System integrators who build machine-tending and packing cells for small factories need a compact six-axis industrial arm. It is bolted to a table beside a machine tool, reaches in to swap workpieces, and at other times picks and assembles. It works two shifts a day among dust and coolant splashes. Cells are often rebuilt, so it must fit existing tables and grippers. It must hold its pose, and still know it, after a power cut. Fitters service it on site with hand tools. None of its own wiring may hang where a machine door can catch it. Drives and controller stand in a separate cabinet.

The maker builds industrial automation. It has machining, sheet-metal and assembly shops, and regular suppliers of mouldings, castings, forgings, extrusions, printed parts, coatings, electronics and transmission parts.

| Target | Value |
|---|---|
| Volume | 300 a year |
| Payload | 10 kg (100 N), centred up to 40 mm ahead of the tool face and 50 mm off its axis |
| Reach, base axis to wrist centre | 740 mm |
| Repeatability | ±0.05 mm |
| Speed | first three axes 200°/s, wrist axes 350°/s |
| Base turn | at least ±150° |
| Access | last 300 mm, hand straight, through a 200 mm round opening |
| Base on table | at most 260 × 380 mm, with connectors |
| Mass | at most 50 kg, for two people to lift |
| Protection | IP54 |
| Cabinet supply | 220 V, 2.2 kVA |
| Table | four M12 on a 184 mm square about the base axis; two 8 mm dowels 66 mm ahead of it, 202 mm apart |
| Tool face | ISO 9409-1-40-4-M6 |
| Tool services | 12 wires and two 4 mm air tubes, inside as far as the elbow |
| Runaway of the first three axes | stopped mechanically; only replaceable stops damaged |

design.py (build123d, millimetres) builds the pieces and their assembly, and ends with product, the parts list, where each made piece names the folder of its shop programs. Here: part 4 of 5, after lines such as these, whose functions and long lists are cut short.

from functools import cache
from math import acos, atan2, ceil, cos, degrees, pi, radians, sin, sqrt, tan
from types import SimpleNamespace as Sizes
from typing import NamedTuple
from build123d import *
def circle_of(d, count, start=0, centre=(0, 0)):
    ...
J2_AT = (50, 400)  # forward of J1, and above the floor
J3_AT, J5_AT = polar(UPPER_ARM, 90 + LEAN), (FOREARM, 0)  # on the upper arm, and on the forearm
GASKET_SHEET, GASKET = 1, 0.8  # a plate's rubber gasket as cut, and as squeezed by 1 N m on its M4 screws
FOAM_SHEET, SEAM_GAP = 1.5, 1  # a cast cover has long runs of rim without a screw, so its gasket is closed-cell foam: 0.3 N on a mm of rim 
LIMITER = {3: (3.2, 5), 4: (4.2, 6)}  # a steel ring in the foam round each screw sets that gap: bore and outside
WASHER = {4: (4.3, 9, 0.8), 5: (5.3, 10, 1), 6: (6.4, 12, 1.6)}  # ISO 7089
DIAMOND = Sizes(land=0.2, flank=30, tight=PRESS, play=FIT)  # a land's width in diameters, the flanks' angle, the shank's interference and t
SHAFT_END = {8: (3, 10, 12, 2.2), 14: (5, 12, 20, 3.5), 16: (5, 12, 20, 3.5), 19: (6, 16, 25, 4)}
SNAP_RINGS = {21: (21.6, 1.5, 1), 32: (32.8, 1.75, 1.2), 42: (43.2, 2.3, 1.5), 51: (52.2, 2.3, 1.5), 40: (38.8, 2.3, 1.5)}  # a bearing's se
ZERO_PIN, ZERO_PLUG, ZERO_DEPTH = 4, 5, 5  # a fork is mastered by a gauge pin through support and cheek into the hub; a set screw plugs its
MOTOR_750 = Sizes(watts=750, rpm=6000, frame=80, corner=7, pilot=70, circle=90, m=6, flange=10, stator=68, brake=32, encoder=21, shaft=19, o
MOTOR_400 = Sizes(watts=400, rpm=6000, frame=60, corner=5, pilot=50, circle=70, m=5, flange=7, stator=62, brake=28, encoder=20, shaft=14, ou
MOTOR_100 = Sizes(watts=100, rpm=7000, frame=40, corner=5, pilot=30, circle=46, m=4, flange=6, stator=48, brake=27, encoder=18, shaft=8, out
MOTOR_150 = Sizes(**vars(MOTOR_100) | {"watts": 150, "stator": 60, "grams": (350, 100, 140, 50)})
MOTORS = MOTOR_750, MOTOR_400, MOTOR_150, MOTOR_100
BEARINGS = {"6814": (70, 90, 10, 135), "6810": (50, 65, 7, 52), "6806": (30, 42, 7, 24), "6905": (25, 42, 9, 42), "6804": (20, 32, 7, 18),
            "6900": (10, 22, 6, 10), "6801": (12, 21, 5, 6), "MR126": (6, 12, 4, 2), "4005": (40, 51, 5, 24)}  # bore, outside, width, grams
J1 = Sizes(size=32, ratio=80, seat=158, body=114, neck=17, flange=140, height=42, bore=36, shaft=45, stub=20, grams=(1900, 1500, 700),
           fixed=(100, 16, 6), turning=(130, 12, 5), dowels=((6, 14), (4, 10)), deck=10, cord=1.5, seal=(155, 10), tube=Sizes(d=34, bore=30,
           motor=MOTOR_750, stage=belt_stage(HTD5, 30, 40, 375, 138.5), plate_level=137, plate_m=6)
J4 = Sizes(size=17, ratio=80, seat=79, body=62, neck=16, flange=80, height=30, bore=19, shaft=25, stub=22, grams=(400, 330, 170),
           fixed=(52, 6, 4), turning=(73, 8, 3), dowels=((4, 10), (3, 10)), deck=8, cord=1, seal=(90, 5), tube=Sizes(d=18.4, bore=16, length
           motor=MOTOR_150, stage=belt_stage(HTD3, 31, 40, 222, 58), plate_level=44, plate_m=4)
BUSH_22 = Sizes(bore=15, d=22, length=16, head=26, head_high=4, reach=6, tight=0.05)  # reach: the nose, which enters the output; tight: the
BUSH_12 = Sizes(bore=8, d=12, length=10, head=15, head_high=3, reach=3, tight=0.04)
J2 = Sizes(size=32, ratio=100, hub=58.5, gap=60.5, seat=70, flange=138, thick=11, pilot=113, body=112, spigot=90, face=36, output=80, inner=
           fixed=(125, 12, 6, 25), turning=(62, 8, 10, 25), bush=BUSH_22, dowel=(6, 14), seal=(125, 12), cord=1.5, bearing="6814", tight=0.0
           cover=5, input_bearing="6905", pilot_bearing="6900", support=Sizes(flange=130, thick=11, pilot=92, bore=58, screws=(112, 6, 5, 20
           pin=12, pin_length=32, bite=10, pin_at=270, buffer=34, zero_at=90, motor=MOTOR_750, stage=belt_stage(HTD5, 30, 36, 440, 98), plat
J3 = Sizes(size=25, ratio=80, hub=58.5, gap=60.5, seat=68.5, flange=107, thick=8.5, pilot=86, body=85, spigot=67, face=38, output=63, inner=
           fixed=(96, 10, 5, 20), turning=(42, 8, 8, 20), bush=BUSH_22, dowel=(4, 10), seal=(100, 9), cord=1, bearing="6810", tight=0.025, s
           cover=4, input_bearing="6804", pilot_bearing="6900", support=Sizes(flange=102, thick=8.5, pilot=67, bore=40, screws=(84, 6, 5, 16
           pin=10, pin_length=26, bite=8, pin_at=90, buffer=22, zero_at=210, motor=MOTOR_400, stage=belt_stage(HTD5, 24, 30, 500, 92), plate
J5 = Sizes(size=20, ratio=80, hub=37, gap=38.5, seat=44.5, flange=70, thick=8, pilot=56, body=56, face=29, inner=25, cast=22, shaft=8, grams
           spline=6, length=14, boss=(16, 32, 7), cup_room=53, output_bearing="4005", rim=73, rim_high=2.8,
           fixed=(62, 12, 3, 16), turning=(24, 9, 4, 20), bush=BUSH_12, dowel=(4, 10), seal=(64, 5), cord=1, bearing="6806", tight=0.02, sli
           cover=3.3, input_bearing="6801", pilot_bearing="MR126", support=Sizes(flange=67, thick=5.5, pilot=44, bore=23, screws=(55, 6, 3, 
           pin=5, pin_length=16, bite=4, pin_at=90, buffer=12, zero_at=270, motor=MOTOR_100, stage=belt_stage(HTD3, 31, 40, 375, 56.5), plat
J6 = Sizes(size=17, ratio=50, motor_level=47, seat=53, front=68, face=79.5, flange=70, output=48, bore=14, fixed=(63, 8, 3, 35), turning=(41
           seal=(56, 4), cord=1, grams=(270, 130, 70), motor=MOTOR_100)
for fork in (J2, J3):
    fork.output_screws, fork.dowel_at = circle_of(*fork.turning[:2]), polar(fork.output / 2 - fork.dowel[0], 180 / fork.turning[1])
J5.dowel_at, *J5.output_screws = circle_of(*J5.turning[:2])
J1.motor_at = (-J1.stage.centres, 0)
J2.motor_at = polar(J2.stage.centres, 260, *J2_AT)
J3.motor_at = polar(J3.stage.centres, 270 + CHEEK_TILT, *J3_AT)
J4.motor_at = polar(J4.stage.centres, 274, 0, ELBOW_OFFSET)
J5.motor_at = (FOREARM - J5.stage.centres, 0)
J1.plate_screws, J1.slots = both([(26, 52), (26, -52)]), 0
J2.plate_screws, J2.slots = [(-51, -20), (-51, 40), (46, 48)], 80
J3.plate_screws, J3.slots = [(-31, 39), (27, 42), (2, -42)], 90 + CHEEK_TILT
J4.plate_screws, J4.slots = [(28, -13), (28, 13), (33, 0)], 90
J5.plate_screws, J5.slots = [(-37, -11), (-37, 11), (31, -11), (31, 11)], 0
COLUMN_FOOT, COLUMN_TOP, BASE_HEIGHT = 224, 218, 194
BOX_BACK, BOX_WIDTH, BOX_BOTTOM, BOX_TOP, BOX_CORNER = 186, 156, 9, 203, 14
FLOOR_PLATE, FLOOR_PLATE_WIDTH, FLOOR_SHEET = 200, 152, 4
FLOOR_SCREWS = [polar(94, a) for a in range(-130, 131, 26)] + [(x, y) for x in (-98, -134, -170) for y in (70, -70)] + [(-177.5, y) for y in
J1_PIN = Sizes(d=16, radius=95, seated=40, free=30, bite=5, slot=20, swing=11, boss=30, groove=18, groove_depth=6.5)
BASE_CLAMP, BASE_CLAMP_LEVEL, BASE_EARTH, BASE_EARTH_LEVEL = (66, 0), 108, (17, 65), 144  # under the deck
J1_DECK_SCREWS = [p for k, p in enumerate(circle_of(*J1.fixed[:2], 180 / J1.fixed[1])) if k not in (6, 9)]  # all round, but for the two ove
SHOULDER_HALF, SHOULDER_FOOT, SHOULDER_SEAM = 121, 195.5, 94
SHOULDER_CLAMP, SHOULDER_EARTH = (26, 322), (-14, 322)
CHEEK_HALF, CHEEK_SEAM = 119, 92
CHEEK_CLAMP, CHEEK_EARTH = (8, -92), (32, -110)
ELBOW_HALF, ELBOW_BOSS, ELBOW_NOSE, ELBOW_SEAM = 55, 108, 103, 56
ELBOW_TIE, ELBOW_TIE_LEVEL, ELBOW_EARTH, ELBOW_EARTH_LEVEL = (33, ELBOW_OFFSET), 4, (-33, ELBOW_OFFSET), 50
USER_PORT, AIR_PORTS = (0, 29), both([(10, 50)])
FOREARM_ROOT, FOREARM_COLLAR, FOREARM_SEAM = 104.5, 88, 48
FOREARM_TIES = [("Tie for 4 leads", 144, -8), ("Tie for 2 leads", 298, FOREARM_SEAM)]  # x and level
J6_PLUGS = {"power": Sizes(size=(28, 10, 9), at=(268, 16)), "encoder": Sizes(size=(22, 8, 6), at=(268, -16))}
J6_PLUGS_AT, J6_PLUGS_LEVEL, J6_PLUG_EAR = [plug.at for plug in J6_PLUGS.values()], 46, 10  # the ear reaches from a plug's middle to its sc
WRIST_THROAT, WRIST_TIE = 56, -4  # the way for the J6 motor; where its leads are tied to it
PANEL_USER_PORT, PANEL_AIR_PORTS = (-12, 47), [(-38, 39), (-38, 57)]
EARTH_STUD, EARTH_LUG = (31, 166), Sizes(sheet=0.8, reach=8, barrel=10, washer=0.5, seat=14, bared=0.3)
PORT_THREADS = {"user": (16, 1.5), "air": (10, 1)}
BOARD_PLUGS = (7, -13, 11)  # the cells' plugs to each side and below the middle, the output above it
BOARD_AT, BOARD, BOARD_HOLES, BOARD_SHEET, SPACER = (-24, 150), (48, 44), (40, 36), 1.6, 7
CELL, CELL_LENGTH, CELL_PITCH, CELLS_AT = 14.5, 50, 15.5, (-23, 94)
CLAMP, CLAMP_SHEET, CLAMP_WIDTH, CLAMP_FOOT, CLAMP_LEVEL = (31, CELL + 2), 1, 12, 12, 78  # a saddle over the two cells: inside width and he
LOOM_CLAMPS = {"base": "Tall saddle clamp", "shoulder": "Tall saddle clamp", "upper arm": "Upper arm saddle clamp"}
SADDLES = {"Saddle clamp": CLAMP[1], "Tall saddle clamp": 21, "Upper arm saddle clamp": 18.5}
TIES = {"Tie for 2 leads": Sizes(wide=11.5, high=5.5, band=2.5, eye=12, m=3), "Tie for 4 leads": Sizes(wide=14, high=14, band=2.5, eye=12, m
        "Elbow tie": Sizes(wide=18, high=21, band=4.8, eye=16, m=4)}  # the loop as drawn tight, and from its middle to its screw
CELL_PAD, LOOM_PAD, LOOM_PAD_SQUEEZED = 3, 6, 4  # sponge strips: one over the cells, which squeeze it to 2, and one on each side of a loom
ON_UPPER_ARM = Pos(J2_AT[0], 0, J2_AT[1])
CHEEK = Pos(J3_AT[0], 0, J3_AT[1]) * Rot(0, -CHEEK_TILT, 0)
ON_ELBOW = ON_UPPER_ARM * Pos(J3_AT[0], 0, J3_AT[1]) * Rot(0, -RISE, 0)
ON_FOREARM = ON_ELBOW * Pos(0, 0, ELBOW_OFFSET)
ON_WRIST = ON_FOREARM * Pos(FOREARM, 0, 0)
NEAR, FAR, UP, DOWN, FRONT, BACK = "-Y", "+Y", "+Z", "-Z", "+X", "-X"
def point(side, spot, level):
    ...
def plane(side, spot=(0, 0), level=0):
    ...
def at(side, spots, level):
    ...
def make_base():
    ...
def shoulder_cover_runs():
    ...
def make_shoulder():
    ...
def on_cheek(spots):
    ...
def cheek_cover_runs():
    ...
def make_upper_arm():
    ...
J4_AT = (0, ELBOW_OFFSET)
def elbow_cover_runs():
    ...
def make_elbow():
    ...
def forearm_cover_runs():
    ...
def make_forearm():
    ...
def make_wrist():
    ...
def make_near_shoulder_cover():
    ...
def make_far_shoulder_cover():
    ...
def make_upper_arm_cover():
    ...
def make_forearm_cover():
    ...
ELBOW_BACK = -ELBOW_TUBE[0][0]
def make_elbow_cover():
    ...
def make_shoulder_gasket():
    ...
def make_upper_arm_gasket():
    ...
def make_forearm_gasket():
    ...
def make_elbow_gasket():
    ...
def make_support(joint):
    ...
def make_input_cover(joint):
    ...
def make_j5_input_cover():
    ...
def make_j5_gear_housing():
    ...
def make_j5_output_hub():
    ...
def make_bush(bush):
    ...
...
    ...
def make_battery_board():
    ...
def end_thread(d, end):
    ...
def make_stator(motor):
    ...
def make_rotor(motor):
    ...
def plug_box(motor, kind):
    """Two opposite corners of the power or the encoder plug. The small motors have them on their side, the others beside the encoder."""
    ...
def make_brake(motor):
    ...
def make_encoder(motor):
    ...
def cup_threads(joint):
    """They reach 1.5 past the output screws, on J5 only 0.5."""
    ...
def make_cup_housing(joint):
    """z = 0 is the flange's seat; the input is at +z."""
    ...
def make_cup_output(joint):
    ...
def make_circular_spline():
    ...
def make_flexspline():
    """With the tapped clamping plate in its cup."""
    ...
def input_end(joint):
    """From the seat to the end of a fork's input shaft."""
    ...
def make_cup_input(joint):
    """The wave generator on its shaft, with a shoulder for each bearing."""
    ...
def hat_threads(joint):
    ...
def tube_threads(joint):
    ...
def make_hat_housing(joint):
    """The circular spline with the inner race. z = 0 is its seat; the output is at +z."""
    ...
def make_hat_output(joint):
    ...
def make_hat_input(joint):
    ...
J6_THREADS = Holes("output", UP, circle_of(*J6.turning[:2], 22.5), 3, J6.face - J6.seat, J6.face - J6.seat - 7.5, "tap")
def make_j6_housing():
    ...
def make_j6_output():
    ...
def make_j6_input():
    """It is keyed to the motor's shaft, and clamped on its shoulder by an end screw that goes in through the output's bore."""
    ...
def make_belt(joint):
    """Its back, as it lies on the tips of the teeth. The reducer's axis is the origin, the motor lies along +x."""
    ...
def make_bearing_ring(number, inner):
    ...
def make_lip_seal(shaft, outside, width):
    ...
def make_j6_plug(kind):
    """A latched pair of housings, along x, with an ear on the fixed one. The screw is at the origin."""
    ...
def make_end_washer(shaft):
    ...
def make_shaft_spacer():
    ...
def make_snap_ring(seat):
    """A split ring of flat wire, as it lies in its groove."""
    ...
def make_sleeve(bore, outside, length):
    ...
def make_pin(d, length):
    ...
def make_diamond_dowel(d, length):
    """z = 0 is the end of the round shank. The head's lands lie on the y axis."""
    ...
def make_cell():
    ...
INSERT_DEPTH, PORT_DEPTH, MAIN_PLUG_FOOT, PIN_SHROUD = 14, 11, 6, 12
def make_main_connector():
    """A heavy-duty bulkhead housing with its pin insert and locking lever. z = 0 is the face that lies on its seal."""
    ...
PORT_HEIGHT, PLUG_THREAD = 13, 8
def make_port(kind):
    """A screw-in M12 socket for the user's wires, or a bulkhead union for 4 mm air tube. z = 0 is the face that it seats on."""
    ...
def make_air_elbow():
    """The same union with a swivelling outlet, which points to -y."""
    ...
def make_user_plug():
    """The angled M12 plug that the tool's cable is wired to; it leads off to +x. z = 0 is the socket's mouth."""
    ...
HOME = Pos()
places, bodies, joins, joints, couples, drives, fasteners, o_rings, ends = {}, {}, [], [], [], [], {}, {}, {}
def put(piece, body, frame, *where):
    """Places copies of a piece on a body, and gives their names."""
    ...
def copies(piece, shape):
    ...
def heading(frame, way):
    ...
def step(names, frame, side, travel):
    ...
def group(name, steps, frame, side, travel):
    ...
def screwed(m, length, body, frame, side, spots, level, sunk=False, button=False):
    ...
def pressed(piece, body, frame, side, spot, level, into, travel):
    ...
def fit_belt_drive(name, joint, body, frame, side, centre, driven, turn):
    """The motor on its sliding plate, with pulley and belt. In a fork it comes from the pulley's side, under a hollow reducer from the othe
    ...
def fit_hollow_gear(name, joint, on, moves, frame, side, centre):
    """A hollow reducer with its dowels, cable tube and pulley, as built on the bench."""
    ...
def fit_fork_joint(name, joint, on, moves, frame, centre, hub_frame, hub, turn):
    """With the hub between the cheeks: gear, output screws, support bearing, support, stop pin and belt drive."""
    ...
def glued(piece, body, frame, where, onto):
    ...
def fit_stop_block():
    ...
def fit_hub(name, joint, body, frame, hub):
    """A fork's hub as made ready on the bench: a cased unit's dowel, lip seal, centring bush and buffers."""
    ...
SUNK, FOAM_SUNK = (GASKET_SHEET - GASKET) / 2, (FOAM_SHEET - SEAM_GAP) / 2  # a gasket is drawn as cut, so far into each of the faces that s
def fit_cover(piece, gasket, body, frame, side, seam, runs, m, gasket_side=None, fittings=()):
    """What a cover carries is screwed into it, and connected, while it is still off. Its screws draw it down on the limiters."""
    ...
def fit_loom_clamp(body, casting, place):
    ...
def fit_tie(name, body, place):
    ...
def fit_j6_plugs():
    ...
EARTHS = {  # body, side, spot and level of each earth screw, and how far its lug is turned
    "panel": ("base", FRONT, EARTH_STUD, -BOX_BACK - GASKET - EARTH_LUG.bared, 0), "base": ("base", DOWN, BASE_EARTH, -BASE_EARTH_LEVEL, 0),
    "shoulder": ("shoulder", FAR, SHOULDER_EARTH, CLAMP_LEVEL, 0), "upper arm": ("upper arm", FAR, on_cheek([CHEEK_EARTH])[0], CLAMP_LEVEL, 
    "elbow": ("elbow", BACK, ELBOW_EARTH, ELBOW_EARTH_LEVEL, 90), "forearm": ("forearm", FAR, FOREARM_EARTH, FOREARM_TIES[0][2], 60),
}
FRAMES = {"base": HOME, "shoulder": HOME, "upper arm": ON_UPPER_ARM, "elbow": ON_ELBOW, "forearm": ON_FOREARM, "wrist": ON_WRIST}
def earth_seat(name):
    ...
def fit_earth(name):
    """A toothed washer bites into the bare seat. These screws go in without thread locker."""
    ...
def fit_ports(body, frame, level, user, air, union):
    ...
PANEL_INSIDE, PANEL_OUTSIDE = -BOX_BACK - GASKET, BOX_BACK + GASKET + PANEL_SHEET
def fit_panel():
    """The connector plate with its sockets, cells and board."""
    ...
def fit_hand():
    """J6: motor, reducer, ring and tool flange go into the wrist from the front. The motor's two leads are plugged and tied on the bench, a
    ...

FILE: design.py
def fit_all():
    order = [{"put": put("Base", "base", HOME)}, pressed("J1 lip seal", "base", HOME, UP, (0, 0), BASE_HEIGHT - J1.seal[1], "Base-1", 25), *fit_stop_block()]

    # The shoulder goes onto the base with the J1 reducer under it, and is screwed on from below
    pulley, steps = fit_hollow_gear("J1", J1, "base", "shoulder", HOME, UP, (0, 0))
    steps += [step(put("Shoulder", "shoulder", HOME), HOME, UP, 20),
              screwed(J1.turning[2], 35, "shoulder", HOME, DOWN, circle_of(*J1.turning[:2], 15), -J1.seat - J1.neck),
              step(glued("J1 stop pin", "shoulder", HOME, at(UP, [(J1_PIN.radius, 0)], BASE_HEIGHT - J1_PIN.bite), "Shoulder-1"), HOME, DOWN, J1_PIN_LENGTH)]
    order += [*group("turret", steps, HOME, UP, 80), screwed(J1.fixed[2], 20, "base", HOME, DOWN, J1_DECK_SCREWS, J1.deck - J1.seat)]
    order += fit_belt_drive("J1", J1, "base", HOME, UP, (0, 0), pulley, -90)

    # Upper arm and J2
    order += group("upper arm", fit_hub("J2", J2, "upper arm", ON_UPPER_ARM, "Upper arm"), HOME, UP, 170)
    order += fit_fork_joint("J2", J2, "shoulder", "upper arm", HOME, J2_AT, ON_UPPER_ARM, "Upper arm-1", -90)

    # The forearm goes onto the elbow with the J4 reducer behind it; then both go into the upper arm's fork
    pulley, steps = fit_hollow_gear("J4", J4, "elbow", "forearm", ON_ELBOW, FRONT, J4_AT)
    steps += [step(put("Forearm", "forearm", ON_FOREARM), ON_ELBOW, FRONT, 15),
              screwed(J4.turning[2], 20, "forearm", ON_FOREARM, BACK, circle_of(*J4.turning[:2], 22.5), -J4.seat - J4.neck)]
    steps = [*fit_hub("J3", J3, "elbow", ON_ELBOW, "Elbow"),
             pressed("J4 lip seal", "elbow", ON_ELBOW, FRONT, J4_AT, ELBOW_NOSE - J4.seal[1], "Elbow-1", 15), *group("forearm", steps, ON_ELBOW, FRONT, 65),
             screwed(J4.fixed[2], 16, "elbow", ON_ELBOW, BACK, circle_of(*J4.fixed[:2], 30, J4_AT), J4.deck - J4.seat)]
    order += group("elbow", steps, HOME, UP, 150)
    order += fit_fork_joint("J3", J3, "upper arm", "elbow", ON_UPPER_ARM, J3_AT, ON_ELBOW, "Elbow-1", 90)
    order += fit_belt_drive("J4", J4, "elbow", ON_ELBOW, FRONT, J4_AT, pulley, 0)

    # Wrist
    order += group("wrist", fit_hub("J5", J5, "wrist", ON_WRIST, "Wrist"), ON_WRIST, FRONT, 110)
    order += fit_fork_joint("J5", J5, "forearm", "wrist", ON_FOREARM, J5_AT, ON_WRIST, "Wrist-1", 90) + fit_hand()

    # The harness is threaded and clamped, and the covers close the arm
    order += fit_loom_clamp("base", "Base-1", plane(DOWN, BASE_CLAMP, -BASE_CLAMP_LEVEL).location * Rot(0, 0, 90))
    order += fit_loom_clamp("shoulder", "Shoulder-1", plane(FAR, SHOULDER_CLAMP, CLAMP_LEVEL).location)
    order += fit_loom_clamp("upper arm", "Upper arm-1", ON_UPPER_ARM * plane(FAR, on_cheek([CHEEK_CLAMP])[0], CLAMP_LEVEL).location)
    order += fit_tie("Elbow tie", "elbow", ON_ELBOW * plane(BACK, (ELBOW_TIE[0] - TIES["Elbow tie"].eye, ELBOW_TIE[1]), ELBOW_TIE_LEVEL).location * Rot(0, 0, -90))
    order += [one for name, x, level in FOREARM_TIES for one in fit_tie(name, "forearm", ON_FOREARM * plane(FAR, (x, 0), level).location)] + fit_j6_plugs()
    order += [one for name in EARTHS if name != "panel" for one in fit_earth(name)] + fit_panel()
    order += [step(put(piece, "base", Pos(0, 0, z)), HOME, DOWN, 15) for piece, z in (("Bottom gasket", BOX_BOTTOM - GASKET - SUNK), ("Bottom plate", BOX_BOTTOM - GASKET - FLOOR_SHEET))]
    order += [screwed(4, 12, "base", HOME, DOWN, FLOOR_SCREWS, GASKET + FLOOR_SHEET - BOX_BOTTOM, button=True)]
    order += fit_cover("Near shoulder cover", "Shoulder gasket", "shoulder", HOME, NEAR, SHOULDER_SEAM, shoulder_cover_runs(), 4)
    order += fit_cover("Far shoulder cover", "Shoulder gasket", "shoulder", HOME, FAR, SHOULDER_SEAM, shoulder_cover_runs(), 4, NEAR)
    for turn in (0, 180):
        order += fit_cover("Upper arm cover", "Upper arm gasket", "upper arm", ON_UPPER_ARM * CHEEK * Rot(0, 0, turn), NEAR, CHEEK_SEAM, cheek_cover_runs(), 4)
        order += fit_cover("Forearm cover", "Forearm gasket", "forearm", ON_FOREARM * Rot(turn, 0, 0), FAR, FOREARM_SEAM, forearm_cover_runs(), 3)
    ports = fit_ports("elbow", ON_ELBOW, ELBOW_BACK + 1, USER_PORT, AIR_PORTS, "Air elbow")
    ports += [step(put("User plug", "elbow", ON_ELBOW, *at(BACK, [USER_PORT], ELBOW_BACK + 1 + PORT_HEIGHT)), ON_ELBOW, BACK, 12)]
    return order + fit_cover("Elbow cover", "Elbow gasket", "elbow", ON_ELBOW, BACK, ELBOW_SEAM, elbow_cover_runs(), 4, fittings=ports)


# ================================================================ Harness
# Supplies, all from the cabinet through the main connector: six servo drives on a 310 V bus (220 V mains, 2.2 kVA), 24 V 2.5 A for the brakes, 5 V 1.2 A for the encoders.
# The cabinet has the breaker and the fuses for all three. Its cable ends in sockets and the robot has the pins, so nothing live lies bare when they are parted.
# The phases of J1 and J2 take two contacts each, so 66 of the 72 are used, screens included.
# Each axis has a power lead (U, V, W, earth and the brake's pair) from its own drive and brake output, and a screened encoder lead (5 V, 0 V, data pair, battery pair, 0.14 mm2; the screen has a contact in every plug):
#   J1, J2: 750 W, 4.8 A rated, 15 A peak, 0.75 mm2, brake 0.45 A.  J3: 400 W, 2.6 A, 8 A peak, 0.5 mm2, brake 0.3 A.
#   J4: 150 W, 1.6 A, 5 A peak, 0.3 mm2, brake 0.25 A.  J5, J6: 100 W, 1.1 A, 3.5 A peak, 0.3 mm2, brake 0.25 A.
# The two 3.6 V cells feed the battery board, each through its fuse and diode; its output joins the six battery pairs at the main connector (0.3 mA).
# The stop buttons on cabinet and pendant take the torque off all drives and drop the brakes. The user's 12 wires (0.14 mm2) and two air tubes run from the base to the elbow.
# A protective earth of 2.5 mm2 runs from the main connector to a screw of its own in each link up to the forearm; both wires are crimped in one lug, so no screw is in the chain. The connector plate has its own lead.
# The wrist is earthed by the J6 power lead, the only one in it, and each cover by its screws.
# A lead is a bundle of loose 600 V ETFE cores in a greased sleeve, which twists as no jacketed cable can. It is clamped or tied on both sides of each joint that it crosses, and its sleeve is dry there.
POWER, SIGNAL, AIR, EARTH_WIRE = "orange rubber", "green rubber", "blue plastic", (3, "yellow rubber")
LEADS = {  # diameter, finish, and place in the loom: across, and through its thickness
    "J1 power": (7, POWER, None), "J1 encoder": (5, SIGNAL, None),
    "J2 power": (7, POWER, (-10, 1.5)), "J2 encoder": (5, SIGNAL, (-10, -5)),
    "J3 power": (6, POWER, (10.5, 2.5)), "J3 encoder": (5, SIGNAL, (10.5, -3)),
    "J4 power": (5.5, POWER, (0, 6)), "J4 encoder": (5, SIGNAL, (5.5, 6)),
    "J5 power": (5.5, POWER, (-5.5, 6)), "J5 encoder": (5, SIGNAL, (-4, 0.5)),
    "J6 power": (5.5, POWER, (-4.5, -5.5)), "J6 encoder": (5, SIGNAL, (0, -2.5)),
    "user": (5.5, "grey rubber", (5, 0)), "air 1": (4, AIR, (7, -6)), "air 2": (4, AIR, (3, -6.5)),
}
IN_TALL_CLAMP = {"J2 power": (-12, 3), "J2 encoder": (-13, -4), "J3 power": (12.5, 3.5), "J3 encoder": (13, -2.6), "J4 power": (-1, 3.7), "J4 encoder": (4.3, 4), "J5 power": (-5.9, 1.4),
                 "J5 encoder": (-2.5, -2.7), "J6 power": (-7.8, -3.8), "J6 encoder": (2.3, -0.7), "user": (7.8, 0.1), "air 1": (8.9, -4.5), "air 2": (4.8, -4.5),
                 "base earth": (0.8, -5), "shoulder earth": (8.2, 5), "upper arm earth": (0.8, -5)}
IN_CHEEK_CLAMP = {"J3 power": (10.7, 2.2), "J3 encoder": (13, -2.8), "J4 power": (0.1, 1.7), "J4 encoder": (5.2, 2.8), "J5 power": (-12.8, 2.5), "J5 encoder": (-7.5, 2.8), "J6 power": (-10, -2.3),
                  "J6 encoder": (-4.8, -1.5), "user": (3.9, -2.3), "air 1": (8.5, -3.2), "air 2": (-0.7, -3.2), "upper arm earth": (-3.6, 3.8), "elbow earth": (-14, -3.8)}
IN_J4_TUBE = {"J5 power": (-2.5, 3.5), "J5 encoder": (-4, -1.5), "J6 power": (0.5, -4), "J6 encoder": (4, 0), "forearm earth": (2, 4)}
IN_ANCHOR = {"base": IN_TALL_CLAMP, "shoulder": IN_TALL_CLAMP, "upper arm": IN_CHEEK_CLAMP, "elbow": {}, "forearm": IN_J4_TUBE}  # where the loom is packed otherwise than on its way
X, Y, Z = Vector(1, 0, 0), Vector(0, 1, 0), Vector(0, 0, 1)
INSERT_FACE, PORT_FACE = INSERT_DEPTH - GASKET - PANEL_OUTSIDE, PORT_DEPTH - PANEL_OUTSIDE
CLAMP_MIDDLE = {link: SADDLES[saddle] / 2 for link, saddle in LOOM_CLAMPS.items()}
CHEEK_CLAMP_AT = on_cheek([CHEEK_CLAMP])[0]
TOOL_LINES = dict(zip(("user", "air 1", "air 2"), zip((PANEL_USER_PORT, *PANEL_AIR_PORTS), (USER_PORT, *AIR_PORTS))))


def on(body, *rows):
    """Stations on a body: place, heading, and for a bundle the direction in which it is wide."""
    return [(body, *row) for row in rows]


def held(body, place, way, across, length=CLAMP_WIDTH):
    """The straight run through a clamp or tie."""
    return [(body, Vector(place) + way * end * length / 2, way, across) for end in (-1, 1)]


def tied(body, name, foot, up, way, across):
    return held(body, Vector(foot) + up * (1 + TIES[name].high / 2), way, across, TIES[name].band)


ROOT_TIE, CHEEK_TIE = (tied("forearm", name, (x, level, 0), Y, X, across) for (name, x, level), across in zip(FOREARM_TIES, (-Y, Z)))
ANCHORS = {
    "base": held("base", (*BASE_CLAMP, BASE_CLAMP_LEVEL - CLAMP_MIDDLE["base"]), -X, -Y),
    "shoulder": held("shoulder", (SHOULDER_CLAMP[0], CLAMP_LEVEL + CLAMP_MIDDLE["shoulder"], SHOULDER_CLAMP[1]), Z, -X),
    "upper arm": held("upper arm", (CHEEK_CLAMP_AT[0], CLAMP_LEVEL + CLAMP_MIDDLE["upper arm"], CHEEK_CLAMP_AT[1]), Z, -X),
    "elbow": tied("elbow", "Elbow tie", (-ELBOW_TIE_LEVEL, ELBOW_TIE[0] - TIES["Elbow tie"].eye, ELBOW_TIE[1]), -X, Z, -X),
    "forearm": ROOT_TIE,
}
MOTOR_TIE = tied("wrist", "Tie for 2 leads", (WRIST_TIE, 0, J6.motor.frame / 2 - 1), Z, -X, Y)
FROM_CONNECTOR = on("base", ((INSERT_FACE, 36, 98), X, -Z), ((-132, 56, 101), (9, 2, 2), (3, 1, -11)))
# The way to each link's anchor. The loop over the base's floor is the slack that lets the connector plate be drawn back 100, to change the cells
WAY_TO = {
    "base": on("base", ((-34, 57, 67), (9, -1, -4), (-3, 0, -8)), ((13, 25, 39), (6, -8, -3), (-8, -4, -5)), ((61, -2, 32), (10, -2, 1), (-1, -5, 0)), ((93, -2, 82), (-4, 1, 9), (-1, -10, 1))),
    "shoulder": [*on("base", ((23, -3, 96), (-8, 1, 2), (-2, -10, 1)), ((0, 0, J1.seat + J1.height - J1.tube.length), Z, -Y)),
                 *on("shoulder", ((0, 0, BASE_HEIGHT + 2), Z, -Y), ((-21, 4, 224), (-8, 2, 5), (-1, -5, 0)), ((-46, 31, 247), (-3, 6, 7), (-8, -5, 1)), ((-40, 63, 269), (2, 5, 0), (-3, 1, 9)))],
    "upper arm": [*on("shoulder", ((37, 102, 380), (6, -3, 8), (-4, 0, 3)), ((J2_AT[0], 72, J2_AT[1]), -Y, -X)),
                  *on("upper arm", ((0, 42, 0), -Y, (-10, 0, -3)), ((-10, 14, 28), (-4, 0, 9), (-9, 0, -4)), ((-66, 42, 104), (-5, 6, 7), (-8, -1, -5)), ((-86, 84, 180), (0, 1, 5), -X))],
    "elbow": [*on("upper arm", ((-86, 97, 309), (-5, -3, 9), (-9, 1, -5)), ((J3_AT[0], 72, J3_AT[1]), -Y, -X)), *on("elbow", ((-4, 47, -1), (-4, -10, -1), (-10, 2, 1)))],
    "forearm": on("elbow", ((0, 9, 76), (6, -6, 5), (-7, -1, 7)), ((26, -10, 58), (1, 1, -6), (6, -8, 1)), ((48, *J4_AT), X, (0, -11, -2))),
}
STARTS = {  # the leads that do not begin in the loom
    "J1 power": on("base", ((INSERT_FACE, 40, 68), X), ((-126, 50, 54), (9, 0, -4)), ((-57, 54, 30), (10, -1, -1)), ((-25, 17, 24), (-1, -10, -1))),
    "J1 encoder": on("base", ((INSERT_FACE, 40, 76), X), ((-127, 49, 61), (2, 0, -1)), ((-61, 52, 39), (5, -1, -1)), ((-44, 32, 27), (-1, -9, -4))),
    "user": on("base", ((PORT_FACE, *TOOL_LINES["user"][0]), X), ((-158, 12, 51), (1, 10, 1)), ((-158, 37, 50), (2, 10, 1)), ((-133, 59, 58), (12, 0, 1))),
    "air 1": on("base", ((PORT_FACE, *TOOL_LINES["air 1"][0]), X), ((-163, -14, 43), (0, 10, 1)), ((-157, 36, 42), (2, 10, 1)), ((-127, 56, 55), (9, -2, 0))),
    "air 2": on("base", ((PORT_FACE, *TOOL_LINES["air 2"][0]), X), ((-153, -14, 61), (0, 10, 1)), ((-155, 37, 56), (2, 10, 1)), ((-130, 68, 69), (10, 2, 1))),
}

BRANCHES = {  # from a lead's last anchor to its end. The tool's lines coil round J4, so that the elbow's cover can be held off
    "J2 power": on("shoulder", ((62, 94, 357), (10, -1, 3)), ((94, 86, 337), (2, -5, -9)), ((70, 78, 275), (-4, -2, -9))),
    "J2 encoder": on("shoulder", ((56, 99, 347), (10, 0, -1)), ((75, 94, 328), (1, -1, -3)), ((60, 72, 290), (-6, -6, -5))),
    "J3 power": on("upper arm", ((-114, 91, 260), (-5, 1, -1)), ((-130, 94, 233), (2, -3, -9)), ((-115, 77, 172), (2, -7, -7))),
    "J3 encoder": on("upper arm", ((-110, 97, 262), (-5, 1, 0)), ((-126, 100, 240), (3, -1, -9)), ((-116, 76, 151), (2, -3, -3))),
    "J4 power": on("elbow", ((-37, -7, 72), (-8, 0, 3)), ((-63, 13, 52), (1, 1, -10))), "J4 encoder": on("elbow", ((-40, 7, 62), (-10, -1, 1)), ((-58, 8, 50), (-3, 1, -9))),
    "J5 power": on("forearm", ((170, 19, 3), (3, 8, 0))), "J5 encoder": on("forearm", ((167, 25, 4), (2, 9, -3))),
    "J6 power": on("forearm", ((190, 17, 23), (9, 3, 2)), ((223, 41, 23), (8, 5, -3))), "J6 encoder": on("forearm", ((195, 8, -21), (7, 5, -6)), ((223, 40, -25), (6, 7, 2))),
    "user": on("elbow", ((-25, -1, 72), (-1, -10, 2)), ((-30, -27, 48), (-2, -1, -10)), ((-46, -10, 26), (-7, 7, -1))),
    "air 1": on("elbow", ((-29, 2, 76), (-1, -5, 0)), ((-36, -27, 51), (-1, 1, -5)), ((-48, -13, 33), (-5, 8, 0)), ((-61, 4, 45), (-5, 5, 6))),
    "air 2": on("elbow", ((-19, 2, 79), -Y), ((-22, -30, 55), (-1, 0, -10)), ((-42, -26, 32), (-9, 5, 0))),
}
J6_TAILS = {  # the motor's own leads: a turn round J5, which winds and unwinds, and a loop in the wrist
    "power": [*on("forearm", ((342, 60, -21), (10, -1, -3)), ((375, 61, -16), (7, -2, 8)), ((369, 57, 10), (-9, 0, 4)), ((343, 47, 6), (-5, -8, -3)), ((346, 28, -4), (7, -5, -4))),
              *on("wrist", ((15, 24, -5), (9, 0, 4)), ((25, 23, 13), (-1, -2, 9)), ((13, 9, 26), (-7, -7, -1)))],
    "encoder": [*on("forearm", ((343, 58, -28), (10, 0, -3)), ((372, 57, -12), (1, 2, 10)), ((361, 64, 18), (-2, 0, 1)), ((339, 54, 7), (0, -5, -8)), ((343, 34, -6), (1, -5, -2))),
                *on("wrist", ((21, 23, -15), (9, 2, 4)), ((28, 20, 20), (-1, -1, 3)), ((10, -1, 27), (-8, -4, -5)))],
}
EARTH_CHAIN = {  # for each link: the arriving wire's place in the loom, its way from the anchor to the lug, and the next wire's way back into the anchor
    "base": ((0.5, 1.5), on("base", ((40, 24, 103), (-3, 4, 0)), ((20, 62, 112), (-2, 7, 6))), on("base", ((36, 66, 114), (2, -1, -1)), ((88, 30, 110), (5, -9, 0)), ((90, -4, 104), (-1, -1, 0)))),
    "shoulder": ((10, 7), on("shoulder", ((16, 113, 342), (-8, 7, 0)), ((-6, 109, 338), (-7, -6, -5))), on("shoulder", ((-17, 105, 319), (-3, 3, -7)), ((-1, 90, 293), (3, -2, -1)))),
    "upper arm": ((0.5, 1.5), on("upper arm", ((-63, 101, 252), (8, 3, -2)), ((-53, 103, 223), -Z)), on("upper arm", ((-53, 104, 199), (0, 1, -10)), ((-66, 96, 190), (-7, -5, 5)))),
    "elbow": ((-8.5, 1), on("elbow", ((-38, -4, 63), (-3, -2, 0)), ((-63, -9, 61), (-9, -1, -3)), ((-73, -19, 49), (1, -3, -4))), on("elbow", ((-71, -23, 29), (1, 3, -10)), ((-44, -14, 14), (9, 4, 0)), ((-18, 8, 13), (-1, 10, 4)))),
    "forearm": ((0.5, 1.5), on("forearm", ((166, 9, -2), (3, 9, -4)), ((165, 14, -16), (-5, -4, -8))), []),
}


def station(body, place, way, across=None, slot=(0, 0), frame=None):
    way, place, frame = Vector(way).normalized(), Vector(place), frame or FRAMES[body]
    if across is not None:
        across = (Vector(across) - way * way.dot(Vector(across))).normalized()
        place += across * slot[0] + way.cross(across) * slot[1]
    return [body, [round(c, 2) for c in (frame * Pos(place)).position], heading(frame, way)]


def laid(rows, slot=(0, 0)):
    return [station(*row, slot=slot) for row in rows]


def at_plug(axis, kind):
    """A lead's end on its motor: on the plug's back in the forks, on its front in the wrist, else on its outer face."""
    motor, body, place = ends[axis]
    low, high = plug_box(motor, kind)
    way = {"J2": Z, "J3": Z, "J6": -Z}.get(axis, -Y)
    return station(body, (low + high) / 2 - way * sum(abs(size * share) for size, share in zip(high - low, way)) / 2, way, frame=place)


def anchored(link, name, slot):
    return laid(ANCHORS[link], IN_ANCHOR[link].get(name, slot))


def along(links, name, slot):
    """A lead's way to each of some links' anchors, and through it."""
    return [row for link in links for row in laid(WAY_TO[link], IN_J4_TUBE[name] if link == "forearm" else slot) + anchored(link, name, slot)]


def at_lug(name, way=-Z):
    body, seat = earth_seat(name)
    return station(body, (0, -EARTH_LUG.reach, EARTH_LUG.washer + EARTH_LUG.barrel), way, frame=seat)


def at_j6_plug(kind, end):
    (x, z), (long, _, high) = J6_PLUGS[kind].at, J6_PLUGS[kind].size
    return station("forearm", (x + end * long / 2, J6_PLUGS_LEVEL + high / 2, z - J6_PLUG_EAR * z / abs(z)), X)


def lead_end(name):
    if name in TOOL_LINES:
        return station("elbow", (PORT_DEPTH - ELBOW_BACK - 1, *TOOL_LINES[name][1]), -X)
    axis, kind = name.split()
    return at_j6_plug(kind, -1) if axis == "J6" else at_plug(axis, kind)


def cable(d, finish, through):
    return {"d": d, "finish": finish, "through": through}


def harness():
    cables, links = [], list(ANCHORS)
    for name, (d, finish, slot) in LEADS.items():
        passed = links[:{"J1": 0, "J2": 2, "J3": 3, "J5": 5, "J6": 5}.get(name[:2], 4)]
        cables.append(cable(d, finish, [*laid(STARTS.get(name, FROM_CONNECTOR), slot), *along(passed, name, slot), *laid(BRANCHES.get(name, [])), lead_end(name)]))
    for kind, way in (("power", 1), ("encoder", -1)):
        tail = laid([*CHEEK_TIE, *J6_TAILS[kind], *MOTOR_TIE], (way * TIES["Tie for 2 leads"].high / 2, 0))
        cables.append(cable(*LEADS[f"J6 {kind}"][:2], [at_j6_plug(kind, 1), *tail, at_plug("J6", kind)]))
    for before, link in zip([None, *links], links):
        name, (slot, to_lug, _) = f"{link} earth", EARTH_CHAIN[link]
        start = [at_lug(before, Z), *laid(EARTH_CHAIN[before][2], slot), *anchored(before, name, slot)] if before else laid(FROM_CONNECTOR, slot)
        cables.append(cable(*EARTH_WIRE, [*start, *along([link], name, slot), *laid(to_lug), at_lug(link)]))
    y, z = EARTH_STUD[0], EARTH_STUD[1] - EARTH_LUG.reach
    cables.append(cable(*EARTH_WIRE, [*laid(on("base", ((INSERT_FACE, y, z - 26), X), ((INSERT_FACE + 17, y, z - 13), Z))), at_lug("panel")]))

    # Twin leads from each cell to the board, and from the board to the encoder pins of the main connector
    board_top, cell_top = PANEL_INSIDE + SPACER + BOARD_SHEET, CELLS_AT[1] + CELL_LENGTH / 2
    for way in (1, -1):
        y = CELLS_AT[0] + way * CELL_PITCH / 2
        rows = [((PANEL_INSIDE + CELL / 2, y, cell_top), Z), ((board_top + 8, y, cell_top + 6), X), ((board_top + 14, y, cell_top + 12), Z), ((board_top, BOARD_AT[0] + way * BOARD_PLUGS[0], BOARD_AT[1] + BOARD_PLUGS[1]), -X)]
        cables.append(cable(1.4, "red rubber", laid(on("base", *rows))))
    rows = [((board_top, BOARD_AT[0], BOARD_AT[1] + BOARD_PLUGS[2]), X), ((board_top + 22, 4, 150), (0, 5, -3)), ((INSERT_FACE, 22, 128), -X)]
    return [*cables, cable(3, "red rubber", laid(on("base", *rows)))]


# ================================================================ The pieces
WHITE, GREY = "#ececee paint", "#8f96a6 paint"
PULLEYS = {pulley_sizes(joint, driver).name: (joint, driver) for joint in (J1, J2, J3, J4, J5) for driver in (True, False)}


def made(piece, material, finish):
    return {piece: {"folder": piece.lower().replace(" ", "_"), "material": material, "finish": finish}}


def threads_of(holes):
    return [{"male": False, "d": holes.d, "pitch": holes.lead, "from": list(point(holes.side, spot, holes.top)), "to": list(point(holes.side, spot, holes.floor))} for spot in holes.spots]


def bought(name, material, finish, grams, **more):
    return {"bought": name, "material": material, "finish": finish, "grams": grams, **more}


def piece_list():
    pieces = made("Base", "aluminium A356", GREY)
    for names, material, finish in (
        (("Shoulder", "Upper arm", "Elbow", "Forearm", "Wrist", "Near shoulder cover", "Far shoulder cover", "Upper arm cover", "Forearm cover", "Elbow cover"), "aluminium A356", WHITE),
        (("Shoulder gasket", "Upper arm gasket", "Forearm gasket", "Elbow gasket"), "foam", "#d2d3d6 rubber"),
        (("Bottom gasket", "Panel gasket"), "rubber NBR", "#d2d3d6 rubber"),
        (("J2 buffer", "J3 buffer", "J5 buffer"), "aluminium 1050-H14", "aluminium"),
        (("J2 support", "J3 support", "J5 support", "J2 input cover", "J3 input cover", "J5 input cover", "J6 motor flange", *PULLEYS), "aluminium 6061-T6", "aluminium"),
        (["J1 stop block", *(f"J{k} motor plate" for k in range(1, 6))], "mild steel S235", "zinc steel"),
        (("J5 gear housing", "J5 output hub", "Centring bush 22", "Centring bush 12"), "steel C45", "blackened steel"),
        (["J1 stop pin"], "structural steel S355", "blackened steel"),
        (["Bottom plate"], "aluminium 5052-H32", "aluminium"),
        (["Connector plate"], "aluminium 5052-H32", GREY),
        (("J1 cable tube", "J4 cable tube"), "acetal (POM)", "white plastic"),
        (SADDLES, "steel DC01", "zinc steel"),
        (["Wrist ring"], "aluminium 6061-T6", "black anodised aluminium"),
        (["Tool flange"], "steel C45", "nickel"),
        (["Battery board"], "FR4", "green plastic"),
    ):
        for name in names:
            pieces |= made(name, material, finish)
    for motor in MOTORS:
        name = f"AC servo motor {motor.watts} W 220 V, {motor.frame} frame, {motor.rpm} rpm at most, with 24 V brake and 17-bit absolute encoder"
        for part, finish, grams in zip(("stator", "rotor", "brake", "encoder"), ("black paint", "steel", "dark grey paint", "black plastic"), motor.grams):
            pieces[f"{motor.watts} W {part}"] = bought(name, "steel", finish, grams)
        pieces[f"{motor.watts} W rotor"]["threads"] = threads_of(end_thread(motor.shaft, motor.out))
    for name, joint in (("J1", J1), ("J2", J2), ("J3", J3), ("J4", J4), ("J5", J5), ("J6", J6)):
        if joint is J6:
            kind, tapped = "flat cup unit with crossed roller bearing", (None, J6_THREADS, None)
        elif joint is J1 or joint is J4:
            kind, tapped = "hollow unit with crossed roller bearing", (hat_threads(joint), tube_threads(joint), None)
        else:
            kind, tapped = "flat cup component set" if joint is J5 else "cup unit with crossed roller bearing", (None, cup_threads(joint), end_thread(joint.shaft, input_end(joint)))
        unit = f"strain wave reducer size {joint.size}, {joint.ratio}:1, {kind}"
        for part, holes, grams in zip(("housing", "output", "wave generator"), tapped, joint.grams):
            pieces[f"{name} reducer {part}"] = bought(unit, "steel", "blackened steel" if part == "housing" else "steel", grams, **({"threads": threads_of(holes)} if holes else {}))
        if joint is not J6:
            stage = joint.stage
            pieces[f"{name} belt"] = bought(f"toothed belt HTD {stage.length}-{stage.belt.pitch}M-{stage.belt.width}", "rubber", "black rubber", round(stage.length * stage.belt.width / 280))
    named = {J2.bearing: "J2 bearing", J3.bearing: "J3 bearing", J5.bearing: "J5 bearing", J5.output_bearing: "J5 output bearing"}
    for number, (*size, grams) in BEARINGS.items():
        kind = f"thin crossed roller bearing {number}, preloaded" if number == J5.output_bearing else f"ball bearing {number}-2RS C3"
        for ring in ("inner", "outer"):
            pieces[f"{named.get(number, 'Bearing ' + number)} {ring} ring"] = bought(f"{kind}, {' x '.join(map(str, size))}", "steel", "steel", grams / 2)
    for seat, (bottom, width, thick) in SNAP_RINGS.items():
        name = f"snap ring of flat wire for a {'bore' if bottom > seat else 'shaft'} of {seat}, {width} x {thick}"
        pieces[f"Snap ring {seat}"] = bought(name, "spring steel", "blackened steel", round(seat * width * thick / 43, 1), flexible=True)
    for m, (bore, outside) in LIMITER.items():
        pieces[f"Limiter M{m}"] = bought(f"stainless spacer ring {bore} x {outside} x {SEAM_GAP}", "stainless steel 304", "steel", 0.1)
    for m, _, outside, thick in SHAFT_END.values():
        pieces[f"End washer M{m}"] = bought(f"countersunk shaft end washer for M{m}, {outside} x {thick}", "steel", "blackened steel", round(outside**2 * thick / 200, 1))
    for name, d, length in (("J2", J2.pin, J2.pin_length), ("J3", J3.pin, J3.pin_length), ("J5", J5.pin, J5.pin_length)):
        pieces[f"{name} stop pin"] = bought(f"hardened dowel pin ISO 8734, {d} x {length}, 60 HRC", "bearing steel 100Cr6", "steel", round(d * d * length / 162, 1))
    for d, length in sorted({*J1.dowels, *J4.dowels, J2.dowel, J3.dowel, J5.dowel, J6.dowel[:2]}):
        name = f"hardened diamond locating pin {d} x {length}, shank s6, head {d - DIAMOND.play:g}"
        pieces[f"Diamond dowel {d}x{length}"] = bought(name, "bearing steel 100Cr6", "steel", round(d * d * length / 200, 1))
    for name, size, grams in (("J1", (J1.flange, *J1.seal), 55), ("J2", (J2.body, *J2.seal), 50), ("J3", (J3.body, *J3.seal), 32), ("J4", (J4.flange, *J4.seal), 12), ("J5", (J5.body, *J5.seal), 6), ("J6", (J6.output, *J6.seal), 5)):
        pieces[f"{name} lip seal"] = bought(f"radial shaft seal NBR {' x '.join(map(str, size))}", "rubber NBR", "black rubber", grams)
    port = lambda kind: [{"male": True, "d": PORT_THREADS[kind][0], "pitch": PORT_THREADS[kind][1], "from": [0, 0, 0], "to": [0, 0, -PORT_DEPTH]}]
    coupling = lambda male, top: {"male": male, "d": 12, "pitch": 1, "from": [0, 0, top], "to": [0, 0, top - PLUG_THREAD]}
    return pieces | {
        "Shaft spacer": bought(f"spacer sleeve with keyway, {MOTOR_750.shaft} x {MOTOR_750.shaft + 8} x {MOTOR_750.spacer}", "steel", "blackened steel", 30),
        "Main connector": bought("heavy-duty bulkhead connector 16B with a pin insert, 72 poles and a leading earth, 250 V 10 A, with locking lever", "aluminium", "grey paint", 260),
        "Connector seal": bought("flange seal NBR for a heavy-duty housing 16B", "rubber NBR", "black rubber", 3),
        "Earth lug": bought("ring terminal M4 for two wires of 2.5 mm2, angled", "copper", "tin", 1),
        "Toothed washer": bought("toothed lock washer DIN 6797 A for M4", "steel", "zinc steel", 0.1),
        "J6 power plug": bought("latched in-line plug and socket, 6 poles at 3 mm pitch, 300 V 5 A, keyed, sockets on the supply side, with a screw ear", "PA6", "black plastic", 4),
        "J6 encoder plug": bought("latched in-line signal plug and socket, 8 poles at 2 mm pitch, 50 V 1 A, keyed, with a screw ear", "PA6", "white plastic", 2),
        "User socket": bought("M12 panel socket, 12 poles, 30 V 1.5 A, keyed, with its O-ring", "brass", "nickel", 18, threads=[*port("user"), coupling(False, PORT_HEIGHT)]),
        "User plug": bought("M12 angled plug, 12 poles, 30 V 1.5 A", "PA6", "black plastic", 20, threads=[coupling(True, 0)]),
        "Air elbow": bought("push-in bulkhead swivel elbow M10 x 1 for 4 mm air tube, with its O-ring", "brass", "nickel", 14, threads=port("air")),
        "Air union": bought("push-in bulkhead union M10 x 1 for 4 mm air tube, with its O-ring", "brass", "nickel", 9, threads=port("air")),
        "Backup cell": bought("lithium cell ER14505 3.6 V, primary, with leads and plug", "steel", "blue plastic", 19),
        "Board spacer": bought(f"nylon spacer 3.2 x 6 x {SPACER}", "PA6", "white plastic", 0.2),
        "Cell pad": bought(f"self-adhesive sponge rubber strip {CLAMP_WIDTH} x {CELL_PAD}", "foam", "black rubber", 0.2),
        "Loom pad": bought(f"self-adhesive sponge rubber strip {CLAMP_WIDTH} x {LOOM_PAD}", "foam", "black rubber", 0.4),
        "J6 motor tie": bought("heat-proof cable tie 200 x 2.5", "PA6", "white plastic", 0.5),
        **{name: bought(f"cable tie 150 x {tie.band} with a screw eye for M{tie.m}", "PA6", "white plastic", tie.band / 5) for name, tie in TIES.items()},
        **{piece: {"bought": f"ORING {bore:g}x{cord:g}"} for piece, (bore, cord) in o_rings.items()},
        **{f"Set screw M{m}": {"bought": f"ISO4026 M{m}x{m}"} for m in (3, 4, ZERO_PLUG)},
        **{f"Washer M{m}": {"bought": f"ISO7089 M{m}"} for m in WASHER},
        **{piece: {"bought": standard} for piece, standard in fasteners.items()},
    }


if __name__ == "__main__":
    order = fit_all()
    assembly = Compound(children=[
        *copies("Base", make_base()),  # Base
        *copies("Shoulder", make_shoulder()),  # Shoulder
        *copies("Upper arm", make_upper_arm()),  # Upper arm
        *copies("Elbow", make_elbow()),  # Elbow
        *copies("Forearm", make_forearm()),  # Forearm
        *copies("Wrist", make_wrist()),  # Wrist
        *copies("Near shoulder cover", make_near_shoulder_cover()),  # Near shoulder cover
        *copies("Far shoulder cover", make_far_shoulder_cover()),  # Far shoulder cover
        *copies("Upper arm cover", make_upper_arm_cover()),  # Upper arm cover
        *copies("Forearm cover", make_forearm_cover()),  # Forearm cover
        *copies("Elbow cover", make_elbow_cover()),  # Elbow cover
        *copies("Wrist ring", make_wrist_ring()),  # Wrist ring
        *copies("Tool flange", make_tool_flange()),  # Tool flange
        *copies("J6 motor flange", make_j6_motor_flange()),  # J6 motor flange
        *copies("Bottom plate", make_bottom_plate()),  # Bottom plate
        *copies("Connector plate", make_connector_plate()),  # Connector plate
        *copies("Shoulder gasket", make_shoulder_gasket()),  # Shoulder gasket
        *copies("Upper arm gasket", make_upper_arm_gasket()),  # Upper arm gasket
        *copies("Forearm gasket", make_forearm_gasket()),  # Forearm gasket
        *copies("Elbow gasket", make_elbow_gasket()),  # Elbow gasket
        *copies("Bottom gasket", make_bottom_gasket()),  # Bottom gasket
        *copies("Panel gasket", make_panel_gasket()),  # Panel gasket
        *copies("Saddle clamp", make_saddle_clamp("Saddle clamp")),  # Saddle clamp
        *copies("Tall saddle clamp", make_saddle_clamp("Tall saddle clamp")),  # Tall saddle clamp
        *copies("Upper arm saddle clamp", make_saddle_clamp("Upper arm saddle clamp")),  # Upper arm saddle clamp
        *copies("Battery board", make_battery_board()),  # Battery board
        *copies("J2 support", make_support(J2)),  # J2 support
        *copies("J3 support", make_support(J3)),  # J3 support
        *copies("J5 support", make_support(J5)),  # J5 support
        *copies("J2 input cover", make_input_cover(J2)),  # J2 input cover
        *copies("J3 input cover", make_input_cover(J3)),  # J3 input cover
        *copies("J5 input cover", make_j5_input_cover()),  # J5 input cover
        *copies("J5 gear housing", make_j5_gear_housing()),  # J5 gear housing
        *copies("J5 output hub", make_j5_output_hub()),  # J5 output hub
        *copies("Centring bush 22", make_bush(BUSH_22)),  # Centring bush 22
        *copies("Centring bush 12", make_bush(BUSH_12)),  # Centring bush 12
        *copies("J1 stop block", make_j1_stop_block()),  # J1 stop block
        *copies("J1 stop pin", make_j1_stop_pin()),  # J1 stop pin
        *copies("J2 buffer", make_buffer(J2)),  # J2 buffer
        *copies("J3 buffer", make_buffer(J3)),  # J3 buffer
        *copies("J5 buffer", make_buffer(J5)),  # J5 buffer
        *copies("J1 cable tube", make_cable_tube(J1)),  # J1 cable tube
        *copies("J4 cable tube", make_cable_tube(J4)),  # J4 cable tube
        *copies("J1 motor plate", make_motor_plate(J1)),  # J1 motor plate
        *copies("J2 motor plate", make_motor_plate(J2)),  # J2 motor plate
        *copies("J3 motor plate", make_motor_plate(J3)),  # J3 motor plate
        *copies("J4 motor plate", make_motor_plate(J4)),  # J4 motor plate
        *copies("J5 motor plate", make_motor_plate(J5)),  # J5 motor plate
        *copies("Pulley 5M 30 bore 19", make_pulley(J1, driver=True)),  # Pulley 5M 30 bore 19
        *copies("Pulley 5M 40 bore 45", make_pulley(J1, driver=False)),  # Pulley 5M 40 bore 45
        *copies("Pulley 5M 36 bore 16", make_pulley(J2, driver=False)),  # Pulley 5M 36 bore 16
        *copies("Pulley 5M 24 bore 14", make_pulley(J3, driver=True)),  # Pulley 5M 24 bore 14
        *copies("Pulley 5M 30 bore 14", make_pulley(J3, driver=False)),  # Pulley 5M 30 bore 14
        *copies("Pulley 3M 31 bore 8", make_pulley(J4, driver=True)),  # Pulley 3M 31 bore 8
        *copies("Pulley 3M 40 bore 25", make_pulley(J4, driver=False)),  # Pulley 3M 40 bore 25
        *copies("Pulley 3M 40 bore 8", make_pulley(J5, driver=False)),  # Pulley 3M 40 bore 8
        *copies("750 W stator", make_stator(MOTOR_750)),  # 750 W stator
        *copies("750 W rotor", make_rotor(MOTOR_750)),  # 750 W rotor
        *copies("750 W brake", make_brake(MOTOR_750)),  # 750 W brake
        *copies("750 W encoder", make_encoder(MOTOR_750)),  # 750 W encoder
        *copies("400 W stator", make_stator(MOTOR_400)),  # 400 W stator
        *copies("400 W rotor", make_rotor(MOTOR_400)),  # 400 W rotor
        *copies("400 W brake", make_brake(MOTOR_400)),  # 400 W brake
        *copies("400 W encoder", make_encoder(MOTOR_400)),  # 400 W encoder
        *copies("150 W stator", make_stator(MOTOR_150)),  # 150 W stator
        *copies("150 W rotor", make_rotor(MOTOR_150)),  # 150 W rotor
        *copies("150 W brake", make_brake(MOTOR_150)),  # 150 W brake
        *copies("150 W encoder", make_encoder(MOTOR_150)),  # 150 W encoder
        *copies("100 W stator", make_stator(MOTOR_100)),  # 100 W stator
        *copies("100 W rotor", make_rotor(MOTOR_100)),  # 100 W rotor
        *copies("100 W brake", make_brake(MOTOR_100)),  # 100 W brake
        *copies("100 W encoder", make_encoder(MOTOR_100)),  # 100 W encoder
        *copies("J1 reducer housing", make_hat_housing(J1)),  # J1 reducer housing
        *copies("J1 reducer output", make_hat_output(J1)),  # J1 reducer output
        *copies("J1 reducer wave generator", make_hat_input(J1)),  # J1 reducer wave generator
        *copies("J2 reducer housing", make_cup_housing(J2)),  # J2 reducer housing
        *copies("J2 reducer output", make_cup_output(J2)),  # J2 reducer output
        *copies("J2 reducer wave generator", make_cup_input(J2)),  # J2 reducer wave generator
        *copies("J3 reducer housing", make_cup_housing(J3)),  # J3 reducer housing
        *copies("J3 reducer output", make_cup_output(J3)),  # J3 reducer output
        *copies("J3 reducer wave generator", make_cup_input(J3)),  # J3 reducer wave generator
        *copies("J4 reducer housing", make_hat_housing(J4)),  # J4 reducer housing
        *copies("J4 reducer output", make_hat_output(J4)),  # J4 reducer output
        *copies("J4 reducer wave generator", make_hat_input(J4)),  # J4 reducer wave generator
        *copies("J5 reducer housing", make_circular_spline()),  # J5 reducer housing
        *copies("J5 reducer output", make_flexspline()),  # J5 reducer output
        *copies("J5 reducer wave generator", make_cup_input(J5)),  # J5 reducer wave generator
        *copies("J6 reducer housing", make_j6_housing()),  # J6 reducer housing
        *copies("J6 reducer output", make_j6_output()),  # J6 reducer output
        *copies("J6 reducer wave generator", make_j6_input()),  # J6 reducer wave generator
        *copies("J1 belt", make_belt(J1)),  # J1 belt
        *copies("J2 belt", make_belt(J2)),  # J2 belt
        *copies("J3 belt", make_belt(J3)),  # J3 belt
        *copies("J4 belt", make_belt(J4)),  # J4 belt
        *copies("J5 belt", make_belt(J5)),  # J5 belt
        *copies("J2 bearing inner ring", make_bearing_ring(J2.bearing, inner=True)),  # J2 bearing inner ring
        *copies("J2 bearing outer ring", make_bearing_ring(J2.bearing, inner=False)),  # J2 bearing outer ring
        *copies("J2 stop pin", make_pin(J2.pin, J2.pin_length)),  # J2 stop pin
        *copies("J3 bearing inner ring", make_bearing_ring(J3.bearing, inner=True)),  # J3 bearing inner ring
        *copies("J3 bearing outer ring", make_bearing_ring(J3.bearing, inner=False)),  # J3 bearing outer ring
        *copies("J3 stop pin", make_pin(J3.pin, J3.pin_length)),  # J3 stop pin
        *copies("J5 bearing inner ring", make_bearing_ring(J5.bearing, inner=True)),  # J5 bearing inner ring
        *copies("J5 bearing outer ring", make_bearing_ring(J5.bearing, inner=False)),  # J5 bearing outer ring
        *copies("J5 stop pin", make_pin(J5.pin, J5.pin_length)),  # J5 stop pin
        *copies("J5 output bearing inner ring", make_bearing_ring(J5.output_bearing, inner=True)),  # J5 output bearing inner ring
        *copies("J5 output bearing outer ring", make_bearing_ring(J5.output_bearing, inner=False)),  # J5 output bearing outer ring
        *copies("Bearing 6905 inner ring", make_bearing_ring(J2.input_bearing, inner=True)),  # Bearing 6905 inner ring
        *copies("Bearing 6905 outer ring", make_bearing_ring(J2.input_bearing, inner=False)),  # Bearing 6905 outer ring
        *copies("Bearing 6804 inner ring", make_bearing_ring(J3.input_bearing, inner=True)),  # Bearing 6804 inner ring
        *copies("Bearing 6804 outer ring", make_bearing_ring(J3.input_bearing, inner=False)),  # Bearing 6804 outer ring
        *copies("Bearing 6801 inner ring", make_bearing_ring(J5.input_bearing, inner=True)),  # Bearing 6801 inner ring
        *copies("Bearing 6801 outer ring", make_bearing_ring(J5.input_bearing, inner=False)),  # Bearing 6801 outer ring
        *copies("Bearing 6900 inner ring", make_bearing_ring(J2.pilot_bearing, inner=True)),  # Bearing 6900 inner ring
        *copies("Bearing 6900 outer ring", make_bearing_ring(J2.pilot_bearing, inner=False)),  # Bearing 6900 outer ring
        *copies("Bearing MR126 inner ring", make_bearing_ring(J5.pilot_bearing, inner=True)),  # Bearing MR126 inner ring
        *copies("Bearing MR126 outer ring", make_bearing_ring(J5.pilot_bearing, inner=False)),  # Bearing MR126 outer ring
        *copies("Snap ring 21", make_snap_ring(21)),  # Snap ring 21
        *copies("Snap ring 32", make_snap_ring(32)),  # Snap ring 32
        *copies("Snap ring 40", make_snap_ring(40)),  # Snap ring 40
        *copies("Snap ring 42", make_snap_ring(42)),  # Snap ring 42
        *copies("Snap ring 51", make_snap_ring(51)),  # Snap ring 51
        *copies("Limiter M3", make_sleeve(*LIMITER[3], SEAM_GAP)),  # Limiter M3
        *copies("Limiter M4", make_sleeve(*LIMITER[4], SEAM_GAP)),  # Limiter M4
        *copies("Shaft spacer", make_shaft_spacer()),  # Shaft spacer
        *copies("End washer M3", make_end_washer(MOTOR_100.shaft)),  # End washer M3
        *copies("End washer M5", make_end_washer(MOTOR_400.shaft)),  # End washer M5
        *copies("End washer M6", make_end_washer(MOTOR_750.shaft)),  # End washer M6
        *copies("Diamond dowel 3x10", make_diamond_dowel(3, 10)),  # Diamond dowel 3x10
        *copies("Diamond dowel 4x10", make_diamond_dowel(4, 10)),  # Diamond dowel 4x10
        *copies("Diamond dowel 6x14", make_diamond_dowel(6, 14)),  # Diamond dowel 6x14
        *copies("J1 lip seal", make_lip_seal(J1.flange, *J1.seal)),  # J1 lip seal
        *copies("J2 lip seal", make_lip_seal(J2.body, *J2.seal)),  # J2 lip seal
        *copies("J3 lip seal", make_lip_seal(J3.body, *J3.seal)),  # J3 lip seal
        *copies("J4 lip seal", make_lip_seal(J4.flange, *J4.seal)),  # J4 lip seal
        *copies("J5 lip seal", make_lip_seal(J5.body, *J5.seal)),  # J5 lip seal
        *copies("J6 lip seal", make_lip_seal(J6.output, *J6.seal)),  # J6 lip seal
        *copies("Main connector", make_main_connector()),  # Main connector
        *copies("User socket", make_port("user")),  # User socket
        *copies("Air union", make_port("air")),  # Air union
        *copies("Air elbow", make_air_elbow()),  # Air elbow
        *copies("User plug", make_user_plug()),  # User plug
        *copies("J6 power plug", make_j6_plug("power")),  # J6 power plug

        *copies("J6 encoder plug", make_j6_plug("encoder")),  # J6 encoder plug
        *copies("Backup cell", make_cell()),  # Backup cell
